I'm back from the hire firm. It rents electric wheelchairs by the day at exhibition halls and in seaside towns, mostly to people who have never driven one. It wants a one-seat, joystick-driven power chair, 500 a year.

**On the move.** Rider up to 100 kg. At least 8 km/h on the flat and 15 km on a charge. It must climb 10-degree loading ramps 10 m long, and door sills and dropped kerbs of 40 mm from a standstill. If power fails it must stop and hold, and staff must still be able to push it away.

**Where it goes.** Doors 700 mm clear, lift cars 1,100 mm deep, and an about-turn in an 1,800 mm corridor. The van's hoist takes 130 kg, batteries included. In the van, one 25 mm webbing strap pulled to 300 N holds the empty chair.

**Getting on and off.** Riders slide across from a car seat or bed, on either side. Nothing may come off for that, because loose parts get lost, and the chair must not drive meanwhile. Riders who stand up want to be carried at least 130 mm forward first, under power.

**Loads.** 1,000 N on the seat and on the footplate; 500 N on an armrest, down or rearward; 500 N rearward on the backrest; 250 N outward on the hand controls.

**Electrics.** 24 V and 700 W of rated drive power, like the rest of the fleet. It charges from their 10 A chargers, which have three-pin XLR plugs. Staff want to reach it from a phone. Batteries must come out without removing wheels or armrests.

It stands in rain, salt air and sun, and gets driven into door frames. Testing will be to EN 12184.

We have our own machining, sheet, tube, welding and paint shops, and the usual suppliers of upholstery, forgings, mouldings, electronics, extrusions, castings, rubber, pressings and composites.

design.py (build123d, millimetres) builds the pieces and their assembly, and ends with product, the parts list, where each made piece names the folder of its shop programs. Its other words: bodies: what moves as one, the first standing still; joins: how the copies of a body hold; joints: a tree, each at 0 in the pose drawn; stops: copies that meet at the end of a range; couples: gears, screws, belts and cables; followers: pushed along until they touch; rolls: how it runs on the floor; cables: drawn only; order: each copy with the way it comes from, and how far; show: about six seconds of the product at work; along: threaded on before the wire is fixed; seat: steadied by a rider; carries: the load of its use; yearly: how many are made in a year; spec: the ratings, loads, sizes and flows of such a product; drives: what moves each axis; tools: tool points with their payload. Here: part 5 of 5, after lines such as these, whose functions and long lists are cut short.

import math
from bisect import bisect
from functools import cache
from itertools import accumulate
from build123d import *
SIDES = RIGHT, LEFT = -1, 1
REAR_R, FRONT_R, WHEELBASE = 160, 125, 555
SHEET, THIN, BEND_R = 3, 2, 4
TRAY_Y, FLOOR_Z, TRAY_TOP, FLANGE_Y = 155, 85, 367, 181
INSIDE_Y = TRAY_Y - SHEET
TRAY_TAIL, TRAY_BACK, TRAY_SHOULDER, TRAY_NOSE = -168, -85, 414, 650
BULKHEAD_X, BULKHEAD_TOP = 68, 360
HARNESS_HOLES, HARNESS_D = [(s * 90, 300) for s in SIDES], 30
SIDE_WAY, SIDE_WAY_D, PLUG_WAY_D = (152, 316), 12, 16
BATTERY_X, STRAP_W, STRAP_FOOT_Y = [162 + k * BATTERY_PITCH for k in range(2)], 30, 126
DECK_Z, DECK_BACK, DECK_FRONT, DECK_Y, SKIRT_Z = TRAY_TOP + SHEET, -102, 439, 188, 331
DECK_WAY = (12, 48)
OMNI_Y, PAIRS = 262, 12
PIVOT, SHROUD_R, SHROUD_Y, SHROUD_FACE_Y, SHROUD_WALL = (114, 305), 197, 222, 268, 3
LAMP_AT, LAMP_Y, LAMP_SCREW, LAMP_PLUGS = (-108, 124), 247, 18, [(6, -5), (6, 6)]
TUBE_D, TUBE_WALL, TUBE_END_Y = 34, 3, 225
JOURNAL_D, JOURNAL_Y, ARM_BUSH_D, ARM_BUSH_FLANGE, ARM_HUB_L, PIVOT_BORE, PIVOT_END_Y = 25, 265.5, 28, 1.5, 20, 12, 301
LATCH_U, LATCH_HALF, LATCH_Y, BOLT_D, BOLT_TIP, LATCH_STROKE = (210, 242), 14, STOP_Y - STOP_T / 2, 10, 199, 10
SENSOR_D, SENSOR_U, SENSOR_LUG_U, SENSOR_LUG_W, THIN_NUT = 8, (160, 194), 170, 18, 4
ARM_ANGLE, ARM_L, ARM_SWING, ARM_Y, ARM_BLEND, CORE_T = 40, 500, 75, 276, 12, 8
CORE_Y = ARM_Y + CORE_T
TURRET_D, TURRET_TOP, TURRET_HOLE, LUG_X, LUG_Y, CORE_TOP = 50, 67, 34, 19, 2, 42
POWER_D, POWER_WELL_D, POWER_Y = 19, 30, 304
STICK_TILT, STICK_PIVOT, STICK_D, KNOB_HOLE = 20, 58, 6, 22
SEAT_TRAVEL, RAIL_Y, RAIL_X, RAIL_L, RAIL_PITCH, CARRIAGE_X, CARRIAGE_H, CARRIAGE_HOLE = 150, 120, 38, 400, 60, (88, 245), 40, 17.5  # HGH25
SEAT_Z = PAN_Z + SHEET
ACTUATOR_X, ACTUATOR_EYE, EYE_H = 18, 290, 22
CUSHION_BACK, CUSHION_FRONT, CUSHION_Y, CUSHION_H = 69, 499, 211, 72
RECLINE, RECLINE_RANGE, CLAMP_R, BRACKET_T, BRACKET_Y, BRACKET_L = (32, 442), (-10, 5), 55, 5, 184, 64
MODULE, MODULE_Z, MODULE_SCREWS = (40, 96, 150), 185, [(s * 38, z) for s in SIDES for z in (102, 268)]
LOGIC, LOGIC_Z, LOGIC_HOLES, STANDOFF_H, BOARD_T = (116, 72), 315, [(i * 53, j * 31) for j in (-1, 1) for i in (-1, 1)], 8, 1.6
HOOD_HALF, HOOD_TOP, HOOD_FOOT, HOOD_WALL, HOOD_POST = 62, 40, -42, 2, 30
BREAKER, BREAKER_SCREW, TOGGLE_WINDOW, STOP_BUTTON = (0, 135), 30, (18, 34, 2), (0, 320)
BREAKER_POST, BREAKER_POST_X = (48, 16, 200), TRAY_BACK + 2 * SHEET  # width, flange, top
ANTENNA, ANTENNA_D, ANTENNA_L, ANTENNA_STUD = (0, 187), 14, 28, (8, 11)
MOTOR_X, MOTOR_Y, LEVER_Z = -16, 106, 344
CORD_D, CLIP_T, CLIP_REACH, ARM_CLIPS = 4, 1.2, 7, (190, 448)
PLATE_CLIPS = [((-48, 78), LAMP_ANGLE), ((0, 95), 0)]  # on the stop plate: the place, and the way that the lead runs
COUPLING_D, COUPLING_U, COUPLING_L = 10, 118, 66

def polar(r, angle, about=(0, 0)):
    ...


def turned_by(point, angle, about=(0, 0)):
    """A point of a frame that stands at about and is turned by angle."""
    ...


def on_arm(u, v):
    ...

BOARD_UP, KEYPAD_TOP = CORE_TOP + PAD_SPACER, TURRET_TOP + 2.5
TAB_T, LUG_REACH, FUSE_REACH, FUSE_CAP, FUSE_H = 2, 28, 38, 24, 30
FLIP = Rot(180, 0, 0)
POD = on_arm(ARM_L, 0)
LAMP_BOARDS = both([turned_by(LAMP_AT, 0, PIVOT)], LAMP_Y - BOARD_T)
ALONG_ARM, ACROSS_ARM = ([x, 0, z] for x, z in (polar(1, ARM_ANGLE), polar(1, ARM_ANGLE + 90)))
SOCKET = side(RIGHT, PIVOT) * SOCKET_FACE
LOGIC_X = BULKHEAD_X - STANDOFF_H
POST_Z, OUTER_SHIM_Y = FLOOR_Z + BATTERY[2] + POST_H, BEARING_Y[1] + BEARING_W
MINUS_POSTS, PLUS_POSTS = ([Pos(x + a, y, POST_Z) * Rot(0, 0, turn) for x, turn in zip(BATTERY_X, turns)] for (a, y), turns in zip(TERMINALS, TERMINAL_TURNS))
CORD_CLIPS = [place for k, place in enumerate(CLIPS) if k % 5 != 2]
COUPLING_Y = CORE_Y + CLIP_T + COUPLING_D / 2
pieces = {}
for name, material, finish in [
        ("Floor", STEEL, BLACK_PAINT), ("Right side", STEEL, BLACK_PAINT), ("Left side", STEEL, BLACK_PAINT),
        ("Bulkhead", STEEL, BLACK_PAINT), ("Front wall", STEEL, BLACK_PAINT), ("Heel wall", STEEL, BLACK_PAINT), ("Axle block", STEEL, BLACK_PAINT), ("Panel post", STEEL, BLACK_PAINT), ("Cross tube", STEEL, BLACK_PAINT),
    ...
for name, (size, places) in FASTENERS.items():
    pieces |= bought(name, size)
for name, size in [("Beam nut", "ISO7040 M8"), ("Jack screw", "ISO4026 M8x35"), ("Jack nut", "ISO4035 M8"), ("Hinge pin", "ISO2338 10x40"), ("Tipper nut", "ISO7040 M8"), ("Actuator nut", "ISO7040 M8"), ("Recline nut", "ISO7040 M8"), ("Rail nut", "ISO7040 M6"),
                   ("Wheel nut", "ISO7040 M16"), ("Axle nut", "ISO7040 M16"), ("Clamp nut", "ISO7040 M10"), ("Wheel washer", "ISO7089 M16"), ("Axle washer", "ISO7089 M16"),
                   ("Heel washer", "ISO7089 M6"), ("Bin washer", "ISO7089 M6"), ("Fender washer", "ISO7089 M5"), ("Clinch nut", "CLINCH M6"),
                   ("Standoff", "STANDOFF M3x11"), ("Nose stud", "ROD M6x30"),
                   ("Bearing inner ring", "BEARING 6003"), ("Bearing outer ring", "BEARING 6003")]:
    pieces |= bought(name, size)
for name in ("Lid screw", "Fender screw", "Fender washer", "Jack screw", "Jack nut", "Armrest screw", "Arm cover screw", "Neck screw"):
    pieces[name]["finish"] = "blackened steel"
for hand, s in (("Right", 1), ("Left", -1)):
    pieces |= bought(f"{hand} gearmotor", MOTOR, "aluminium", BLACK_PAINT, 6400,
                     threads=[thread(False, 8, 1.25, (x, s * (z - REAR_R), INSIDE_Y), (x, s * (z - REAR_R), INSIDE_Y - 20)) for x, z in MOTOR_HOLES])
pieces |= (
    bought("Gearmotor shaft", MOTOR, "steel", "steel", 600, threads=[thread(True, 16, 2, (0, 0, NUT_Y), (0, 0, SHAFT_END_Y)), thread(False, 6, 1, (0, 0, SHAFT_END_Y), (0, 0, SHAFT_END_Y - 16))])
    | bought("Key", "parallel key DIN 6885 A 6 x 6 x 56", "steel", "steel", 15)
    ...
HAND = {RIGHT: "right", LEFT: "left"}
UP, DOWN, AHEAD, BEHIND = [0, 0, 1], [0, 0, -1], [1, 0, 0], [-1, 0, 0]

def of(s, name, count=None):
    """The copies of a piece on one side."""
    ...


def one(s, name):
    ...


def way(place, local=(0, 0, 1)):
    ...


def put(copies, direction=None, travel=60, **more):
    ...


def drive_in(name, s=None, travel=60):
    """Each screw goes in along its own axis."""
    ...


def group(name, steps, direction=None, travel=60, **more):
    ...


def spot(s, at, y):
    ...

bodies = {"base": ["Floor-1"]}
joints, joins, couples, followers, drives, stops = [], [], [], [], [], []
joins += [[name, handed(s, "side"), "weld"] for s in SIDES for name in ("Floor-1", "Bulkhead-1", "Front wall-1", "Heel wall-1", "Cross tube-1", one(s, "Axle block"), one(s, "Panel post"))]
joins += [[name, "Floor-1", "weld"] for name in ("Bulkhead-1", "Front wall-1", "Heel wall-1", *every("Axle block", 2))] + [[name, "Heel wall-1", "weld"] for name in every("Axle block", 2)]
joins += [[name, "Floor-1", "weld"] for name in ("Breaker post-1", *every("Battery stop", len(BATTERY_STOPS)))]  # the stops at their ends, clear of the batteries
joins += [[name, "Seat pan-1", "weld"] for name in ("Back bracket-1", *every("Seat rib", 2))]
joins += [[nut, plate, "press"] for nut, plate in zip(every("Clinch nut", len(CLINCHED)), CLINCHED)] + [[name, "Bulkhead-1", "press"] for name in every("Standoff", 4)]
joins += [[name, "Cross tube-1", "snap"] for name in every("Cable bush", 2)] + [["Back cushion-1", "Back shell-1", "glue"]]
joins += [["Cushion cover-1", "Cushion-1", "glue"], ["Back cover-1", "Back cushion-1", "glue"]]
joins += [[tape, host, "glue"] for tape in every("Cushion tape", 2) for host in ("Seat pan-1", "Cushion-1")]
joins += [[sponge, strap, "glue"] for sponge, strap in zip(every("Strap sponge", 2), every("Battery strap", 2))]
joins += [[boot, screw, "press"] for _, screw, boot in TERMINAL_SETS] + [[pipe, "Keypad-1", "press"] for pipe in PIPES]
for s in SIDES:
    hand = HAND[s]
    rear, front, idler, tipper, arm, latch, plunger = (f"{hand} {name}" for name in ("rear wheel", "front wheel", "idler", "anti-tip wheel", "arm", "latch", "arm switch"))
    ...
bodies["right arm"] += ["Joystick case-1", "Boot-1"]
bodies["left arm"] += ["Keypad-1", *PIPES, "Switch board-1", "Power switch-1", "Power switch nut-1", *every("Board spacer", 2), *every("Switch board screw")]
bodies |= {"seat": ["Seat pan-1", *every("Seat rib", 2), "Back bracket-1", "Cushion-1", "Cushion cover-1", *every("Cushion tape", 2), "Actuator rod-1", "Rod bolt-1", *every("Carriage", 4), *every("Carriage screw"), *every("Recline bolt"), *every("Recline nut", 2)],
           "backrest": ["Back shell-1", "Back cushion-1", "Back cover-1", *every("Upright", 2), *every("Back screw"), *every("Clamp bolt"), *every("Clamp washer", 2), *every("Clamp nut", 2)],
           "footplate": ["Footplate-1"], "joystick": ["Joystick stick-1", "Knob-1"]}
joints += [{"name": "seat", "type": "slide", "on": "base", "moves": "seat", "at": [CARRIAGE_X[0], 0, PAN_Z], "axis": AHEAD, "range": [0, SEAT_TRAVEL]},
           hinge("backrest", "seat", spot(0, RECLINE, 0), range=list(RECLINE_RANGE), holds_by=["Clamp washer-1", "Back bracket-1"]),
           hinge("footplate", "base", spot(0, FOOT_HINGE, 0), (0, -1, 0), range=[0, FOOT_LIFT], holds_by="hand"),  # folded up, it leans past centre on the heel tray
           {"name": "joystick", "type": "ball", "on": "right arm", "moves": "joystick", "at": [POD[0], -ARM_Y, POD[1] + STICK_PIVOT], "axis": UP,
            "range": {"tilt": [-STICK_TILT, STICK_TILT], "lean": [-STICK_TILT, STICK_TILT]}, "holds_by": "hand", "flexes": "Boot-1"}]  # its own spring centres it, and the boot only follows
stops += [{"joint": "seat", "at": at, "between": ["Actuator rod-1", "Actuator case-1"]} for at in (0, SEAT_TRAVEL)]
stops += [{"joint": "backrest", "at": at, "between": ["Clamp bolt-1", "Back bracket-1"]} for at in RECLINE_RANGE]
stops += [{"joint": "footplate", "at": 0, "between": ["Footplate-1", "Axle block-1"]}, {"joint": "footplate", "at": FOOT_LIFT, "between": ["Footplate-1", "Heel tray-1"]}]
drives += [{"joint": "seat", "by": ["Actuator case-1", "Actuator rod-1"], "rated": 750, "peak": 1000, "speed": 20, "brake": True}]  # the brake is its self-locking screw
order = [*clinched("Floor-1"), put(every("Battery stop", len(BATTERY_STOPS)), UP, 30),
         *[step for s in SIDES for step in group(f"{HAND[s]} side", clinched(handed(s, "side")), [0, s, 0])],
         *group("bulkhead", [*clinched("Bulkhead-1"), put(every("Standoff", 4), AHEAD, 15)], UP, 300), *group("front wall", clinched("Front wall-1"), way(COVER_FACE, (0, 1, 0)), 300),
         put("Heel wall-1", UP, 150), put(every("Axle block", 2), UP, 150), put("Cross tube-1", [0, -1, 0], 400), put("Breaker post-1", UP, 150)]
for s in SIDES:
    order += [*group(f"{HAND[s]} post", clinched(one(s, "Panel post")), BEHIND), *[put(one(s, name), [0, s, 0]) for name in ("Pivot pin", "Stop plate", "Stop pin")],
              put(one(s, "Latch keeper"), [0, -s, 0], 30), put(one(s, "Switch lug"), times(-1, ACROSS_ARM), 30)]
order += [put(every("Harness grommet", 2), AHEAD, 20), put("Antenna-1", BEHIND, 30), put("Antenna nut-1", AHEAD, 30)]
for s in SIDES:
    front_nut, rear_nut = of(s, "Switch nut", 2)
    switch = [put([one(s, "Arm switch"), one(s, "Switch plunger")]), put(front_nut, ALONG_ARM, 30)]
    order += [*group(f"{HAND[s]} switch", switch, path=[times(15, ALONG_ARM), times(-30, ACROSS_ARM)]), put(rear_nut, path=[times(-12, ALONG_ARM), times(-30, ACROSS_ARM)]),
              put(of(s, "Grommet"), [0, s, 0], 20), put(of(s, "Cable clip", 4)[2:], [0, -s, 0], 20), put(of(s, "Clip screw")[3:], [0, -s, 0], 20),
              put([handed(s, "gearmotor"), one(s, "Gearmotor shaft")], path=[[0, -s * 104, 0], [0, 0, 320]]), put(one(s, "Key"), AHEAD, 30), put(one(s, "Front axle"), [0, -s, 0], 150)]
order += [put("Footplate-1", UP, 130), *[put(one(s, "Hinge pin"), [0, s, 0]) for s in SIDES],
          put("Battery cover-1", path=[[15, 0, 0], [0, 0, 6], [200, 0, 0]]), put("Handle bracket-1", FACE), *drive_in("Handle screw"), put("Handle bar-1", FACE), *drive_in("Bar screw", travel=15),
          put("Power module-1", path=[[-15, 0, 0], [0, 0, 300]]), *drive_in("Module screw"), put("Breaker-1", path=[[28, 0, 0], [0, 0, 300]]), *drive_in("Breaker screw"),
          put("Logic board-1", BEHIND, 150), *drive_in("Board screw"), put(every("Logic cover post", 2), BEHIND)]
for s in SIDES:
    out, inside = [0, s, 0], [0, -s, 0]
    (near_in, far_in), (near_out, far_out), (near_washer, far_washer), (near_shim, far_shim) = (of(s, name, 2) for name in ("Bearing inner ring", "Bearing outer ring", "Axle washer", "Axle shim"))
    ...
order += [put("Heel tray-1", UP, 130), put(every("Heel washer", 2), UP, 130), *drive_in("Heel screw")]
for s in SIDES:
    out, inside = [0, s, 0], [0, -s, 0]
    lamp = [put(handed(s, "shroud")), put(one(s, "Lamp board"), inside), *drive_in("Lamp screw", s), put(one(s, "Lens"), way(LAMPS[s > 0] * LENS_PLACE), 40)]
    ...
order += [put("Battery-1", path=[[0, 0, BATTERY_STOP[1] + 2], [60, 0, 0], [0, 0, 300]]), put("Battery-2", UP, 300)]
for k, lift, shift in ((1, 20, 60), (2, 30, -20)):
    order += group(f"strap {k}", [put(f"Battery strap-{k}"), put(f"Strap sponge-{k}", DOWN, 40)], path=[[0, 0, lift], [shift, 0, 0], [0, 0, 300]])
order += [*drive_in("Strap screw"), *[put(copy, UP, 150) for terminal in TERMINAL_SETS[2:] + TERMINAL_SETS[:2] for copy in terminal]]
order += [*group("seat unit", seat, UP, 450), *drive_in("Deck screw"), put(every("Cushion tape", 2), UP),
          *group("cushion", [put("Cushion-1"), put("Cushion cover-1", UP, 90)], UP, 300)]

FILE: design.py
# Every lead is plugged in from behind, and then the bay is shut; only the stop button's lead goes to the panel, and its loop lets the panel lie on the floor
order += [put("Logic cover-1", BEHIND, 180), *drive_in("Logic cover screw"),
          *group("rear panel", [put("Rear panel-1"), put("Stop button-1", BEHIND), put("Ring nut-1", AHEAD)], path=[[-30, 0, 0], [0, 0, 22], [-100, 0, 0]]), *drive_in("Panel screw")]


def cable(d, colour, *points):
    """Points are (place, direction) on the base, or (place, direction, body)."""
    return {"d": d, "finish": f"{colour} rubber", "through": [[p[2] if len(p) > 2 else "base", [round(v, 1) for v in p[0]], list(p[1])] for p in points]}


# Rails
#   24 V, 70 A: two 12 V 50 Ah batteries in series, each with a 100 A fuse on its plus post, through the breaker to the power module and its main relay (16 mm2)
#   24 V, 3 A: from the power module's 5 A fuse to the logic board, J1 (0.75 mm2), and through relay K1 to all that the board feeds
#   5 V, 0.5 A: the logic board's regulator, for its chips, the joystick, the encoders, the lamps and the horn; 3.3 V: the controller and the switch board
# Loads and inputs; no two of the board's plugs are alike, but for those of the two lamps
#   gearmotors, 90 A peak, and brakes, 0.5 A: the power module's two bridges and brake outputs, one cable of 2 x 6 and 2 x 0.5 mm2 a side
#   motor encoders: logic board J2, J3; seat actuator, 2 A: the bridge on the logic board, J6; tail lamps: J7, J8, four cores a side
#   joystick, two channels an axis: J4; switch board and power switch: J5; each by a coupling in the arm and through the hollow pivot
#   arm switches, on the keepers: plugged into the lamp boards, and on by two cores of their leads to J7, J8. The chair drives only while both are closed,
#   that is, with both arms down and both bolts under their teeth; a raised arm, a drawn bolt or a broken lead stops it
#   seat fully back: the signal contact in the actuator, by two more cores of its lead to J6; the chair drives only while this is closed too
#   radio: the antenna on the breaker post, outside the rear panel, by its coax to the controller's U.FL socket
#   the rider's power switch and the stop button, J10, lie in series with the coil of K1: either one, with no software, cuts the seat's bridge and the coil supply of the
#   main relay, so that all three drives stop and both brakes close
#   charging socket: to the power module's 15 A fuse (1.5 mm2); the module inhibits driving while the third pin is bridged
PLUG_X, SOCKET_X, SOCKET_Z = LOGIC_X - BOARD_T - 1, BULKHEAD_X - MODULE[0] - 10, MODULE_Z + 45

WAY_Y, BREAKER_X, LOOP_Z = HARNESS_HOLES[1][0], BREAKER_POST_X + SHEET + 46, LOGIC_Z + HOOD_FOOT - 7
LUGS, FUSES = [(place * Pos(-LUG_REACH, 0, 4.6)).position for place in MINUS_POSTS], [(place * Pos(-FUSE_REACH, 0, FUSE_H - 8)).position for place in PLUS_POSTS]
PLUGS = {"bus": (5, -29), "actuator": (25, -29), "stop": (-16, -29), "right encoder": (-34, -29), "left encoder": (40, -29),
         "right pod": (-52, -9), "left pod": (52, -9), "right lamp": (-52, 15), "left lamp": (52, 15), "antenna": (-14, 17)}


def plug(name):
    return [PLUG_X, PLUGS[name][0], LOGIC_Z + PLUGS[name][1]]


def drip_loop(name):
    """From a plug of the lower row, down and back under the logic cover's rim."""
    return (plug(name), BEHIND), ([22, PLUGS[name][0], LOOP_Z], BEHIND)


def in_clip(s, k):
    at = (CORD_CLIPS[k + 4 * (s > 0)] * Pos(0, CLIP_REACH + CORD_D / 2, CLIP_T + CORD_D / 2)).position
    return (at, ALONG_ARM, f"{HAND[s]} arm") if k < 2 else (at, spot(0, polar(1, PLATE_CLIPS[k - 2][1]), 0))


def lamp_plug(s, k):
    return (LAMP_BOARDS[s > 0] * Pos(*LAMP_PLUGS[k], -CORD_D / 2)).position


def along_arm(s, u, y, v=0):
    return spot(s, on_arm(u, v), y), ALONG_ARM, f"{HAND[s]} arm"


cables = [
    cable(7, "black", (LUGS[0], AHEAD), ([BATTERY_X[1] - 20, -50, POST_Z + 20], [1, 0.6, 0.1]), (FUSES[1], [0, 1, 0])),
    cable(7, "red", (FUSES[0], [0, 1, 0]), ([189, 138, POST_Z + 22], BEHIND), ([150, 112, POST_Z + 19], [-0.7, -1, -0.1]), ([PIVOT[0], WAY_Y - 3, POST_Z + 15], [-1, -0.2, 0.1]),
          ([BULKHEAD_X, WAY_Y - 7, 294], [-1, -0.1, 0.15]), ([24, 71, 292], [-1, -0.5, -0.3]), ([-4, 44, 245], [0, -0.2, -1]), ([2, 24, 150], [0, -0.3, -1]), ([BREAKER_X, 0, BREAKER[1] - 22], BEHIND)),
    cable(7, "red", ([BREAKER_X, 0, BREAKER[1] + 22], AHEAD), ([-6, 5, 190], [-0.3, 0.2, 1]), ([SOCKET_X, 10, SOCKET_Z - 6], AHEAD)),
    cable(7, "black", (LUGS[1], [0, -1, 0]), ([360, -132, POST_Z + 14], [-1, 0, 0.2]), ([280, -118, POST_Z + 20], [-1, 0.2, 0]), ([190, -WAY_Y - 3, POST_Z + 18], [-1, 0.2, 0]), ([PIVOT[0] + 8, -WAY_Y + 7, POST_Z + 14], BEHIND),
          ([BULKHEAD_X, -WAY_Y + 7, 294], [-1, 0.1, 0.15]), ([24, -71, 289], [-1, 0.5, -0.4]), ([-12, -40, 252], [0, 0.5, -1]), ([SOCKET_X, -22, SOCKET_Z - 6], AHEAD)),
    cable(6, "black", *drip_loop("bus")[:1], ([17, -1, LOOP_Z - 2], [-1, -0.2, -0.1]), ([-3, 10, 248], [0, 1.2, -1]), ([SOCKET_X, 26, SOCKET_Z + 6], AHEAD)),
    cable(CORD_D, "yellow", *drip_loop("stop"), ([-30, -18, 284], [-1, -0.3, 0]), ([-72, -44, 235], DOWN), ([-72, -44, 130], DOWN), ([-56, -44, 114], AHEAD), ([-40, -44, 130], UP),
          ([-40, -44, 250], UP), ([-24, -24, 308], [0, 1, 0.6]), ([TRAY_BACK + 38, *STOP_BUTTON], BEHIND)),
    cable(1.2, "black", ([BREAKER_POST_X + ANTENNA_STUD[1], *ANTENNA], AHEAD), ([-36, -3, 230], [0.4, 0, 1]), ([22, -6, LOOP_Z], AHEAD), ([44, -8, 295], UP), (plug("antenna"), AHEAD)),
    cable(CORD_D, "black", *drip_loop("actuator"), ([2, 36, 292], [0, 0.3, 1]), ([*DECK_WAY, TRAY_TOP - 6], UP), ([*DECK_WAY, DECK_Z + 4], UP), ([ACTUATOR_X + 16, DECK_WAY[1], DECK_Z + 24], AHEAD)),
    cable(6.5, "black", (list((SOCKET * Pos(0, 0, -22)).position), way(SOCKET * FLIP)), ([200, -228, 302], [-1, 0.1, 0.2]), (spot(RIGHT, (SIDE_WAY[0] + 2.4, SIDE_WAY[1]), 190), [0, 1, 0]),
          (spot(RIGHT, (SIDE_WAY[0] + 2.4, SIDE_WAY[1]), INSIDE_Y - 4), [0, 1, 0]), ([PIVOT[0], -104, 333], [-0.9, 0.4, 0]), ([BULKHEAD_X, -WAY_Y + 5, 308], [-1, 0.2, -0.2]),
          ([22, -71, 302], [-1, 0.5, -0.2]), ([-18, -30, 262], [0, 0.5, -1]), ([SOCKET_X, -8, SOCKET_Z + 6], AHEAD))]
for s in SIDES:
    hand, out, inside = HAND[s], [0, s, 0], [0, -s, 0]
    pod_end = spot(s, (POD[0], POD[1] + (CORE_TOP + 4 if s == RIGHT else BOARD_UP)), CORE_Y + 5)
    cables += [
        cable(11, "black", ([31, s * (MOTOR_Y + 6), REAR_R + 112], DOWN), ([BULKHEAD_X - 22, s * (MODULE[1] / 2 + 10), MODULE_Z + 46], inside)),
        cable(3, "grey", ([31, s * (MOTOR_Y - 12), REAR_R + 112], DOWN), ([32, s * 78, 258], inside), ([35, s * 54, LOOP_Z + 1], [0.2, -s, 0.5]), (plug(f"{hand} encoder"), AHEAD)),
        cable(CORD_D, "black", (plug(f"{hand} lamp"), BEHIND), ([36, s * 52, 310], DOWN), ([37, s * 52, LOOP_Z + 15], DOWN), ([42, s * 70, LOOP_Z - 2], out), ([46, s * (WAY_Y + 3), 286], [0, s * 0.2, 1]),
              ([BULKHEAD_X, s * (WAY_Y + 7), 307], AHEAD), ([PIVOT[0], s * 116, 330], [0.8, s * 0.6, 0]),
              (spot(s, (SIDE_WAY[0] - 3.4, SIDE_WAY[1]), INSIDE_Y - 4), out), (spot(s, (SIDE_WAY[0] - 3.4, SIDE_WAY[1]), 195), out), in_clip(s, 2), (lamp_plug(s, 0), BEHIND)),
        cable(CORD_D, "grey", (lamp_plug(s, 1), AHEAD), (spot(s, turned_by((-70, 120), 0, PIVOT), 235), [1, 0, -0.2]), in_clip(s, 3), (spot(s, on_arm(118, 14), 241), [1, 0, -0.2]),
              (spot(s, on_arm(145, 0), 245), [0.8, s * 0.6, 0.5]), (spot(s, on_arm(SENSOR_U[0], 0), LATCH_Y), ALONG_ARM)),
        cable(CORD_D, "black", (plug(f"{hand} pod"), BEHIND), ([42, s * 52, 291], DOWN), ([42, s * 52, LOOP_Z + 15], DOWN), ([47, s * 69, LOOP_Z - 1], out), ([51, s * (WAY_Y - 2), 284], [0, s * 0.2, 1]),
              ([BULKHEAD_X, s * (WAY_Y + 2), 301], AHEAD), ([PIVOT[0] - TUBE_D / 2 - 2, s * WAY_Y, PIVOT[1]], AHEAD),
              ([PIVOT[0] - 9, s * WAY_Y, PIVOT[1]], AHEAD), ([PIVOT[0] + 4, s * (WAY_Y + 13), PIVOT[1]], out), (spot(s, PIVOT, 200), out), (spot(s, on_arm(-3.2, 0), PIVOT_END_Y - 8), out),
              along_arm(s, 9, PIVOT_END_Y + 4), along_arm(s, 40, 301), along_arm(s, COUPLING_U - COUPLING_L / 2, COUPLING_Y)),
        cable(CORD_D, "black", along_arm(s, COUPLING_U + COUPLING_L / 2, COUPLING_Y), in_clip(s, 0), along_arm(s, sum(LATCH_U) / 2, 300), along_arm(s, 320, 294, -2), in_clip(s, 1),
              along_arm(s, ARM_L - 26, CORE_Y + 4, 10), (pod_end, UP, f"{hand} arm"))]
cables += [cable(3, "red", (spot(LEFT, POD, POWER_Y - 32), [0, -1, 0], "left arm"), (spot(LEFT, (POD[0], POD[1] + 16), ARM_Y - 18), UP, "left arm"),
                 (spot(LEFT, (POD[0], POD[1] + BOARD_UP), ARM_Y - 13), UP, "left arm"))]

product = {
    "name": "Omni-wheel power chair",
    "yearly": 500,
    "pieces": pieces,
    "bodies": bodies,
    "joins": joins,
    "joints": joints,
    "stops": stops,
    "couples": couples,
    "followers": followers,
    "drives": drives,
    "tools": [{"on": "Cushion-1", "at": [250, 0, SEAT_Z + CUSHION_H], "payload_kg": 100}],
    "rolls": {"along": AHEAD, "wheels": [[f"{HAND[s]} rear wheel", one(s, "Tyre")] for s in SIDES] + [
        [f"{HAND[s]} front wheel", *of(s, "Large roller tread", PAIRS), *of(s, "Small roller tread", PAIRS)] for s in SIDES]},
    "cables": cables,
    "order": order,
    "carries": [{"on": ["Cushion-1"], "newtons": 1000}, {"on": ["Footplate-1"], "newtons": 1000}],  # the rider, seated or stepping in
    "show": [{"move": {"right latch": LATCH_STROKE, "left latch": LATCH_STROKE}, "seconds": 0.3}, {"move": {"right arm": ARM_SWING, "left arm": ARM_SWING, "footplate": 70}, "seconds": 1.1},
             {"move": {"seat": SEAT_TRAVEL}, "seconds": 1}, {"move": {"seat": 0, "footplate": 0, "backrest": RECLINE_RANGE[0]}, "seconds": 1},
             {"move": {"right arm": 0, "left arm": 0}, "seconds": 1}, {"move": {"right latch": 0, "left latch": 0}, "seconds": 0.2},
             {"move": {"joystick.tilt": STICK_TILT}, "seconds": 0.3}, {"move": {"roll": 600}, "seconds": 1.8}, {"move": {"joystick.tilt": 0, "backrest": 0}, "seconds": 0.3}],
    "spec": {"grams": 114000, "size": [995, 620, 900], "volts": 24, "watts": 700,
             "loads": [{"on": "Armrest pad-1", "newtons": 500, "way": DOWN}, {"on": "Back cushion-1", "newtons": 500, "way": BEHIND},
                       {"on": "Pod barrel-1", "newtons": 250, "way": [0, -1, 0]}]},
}
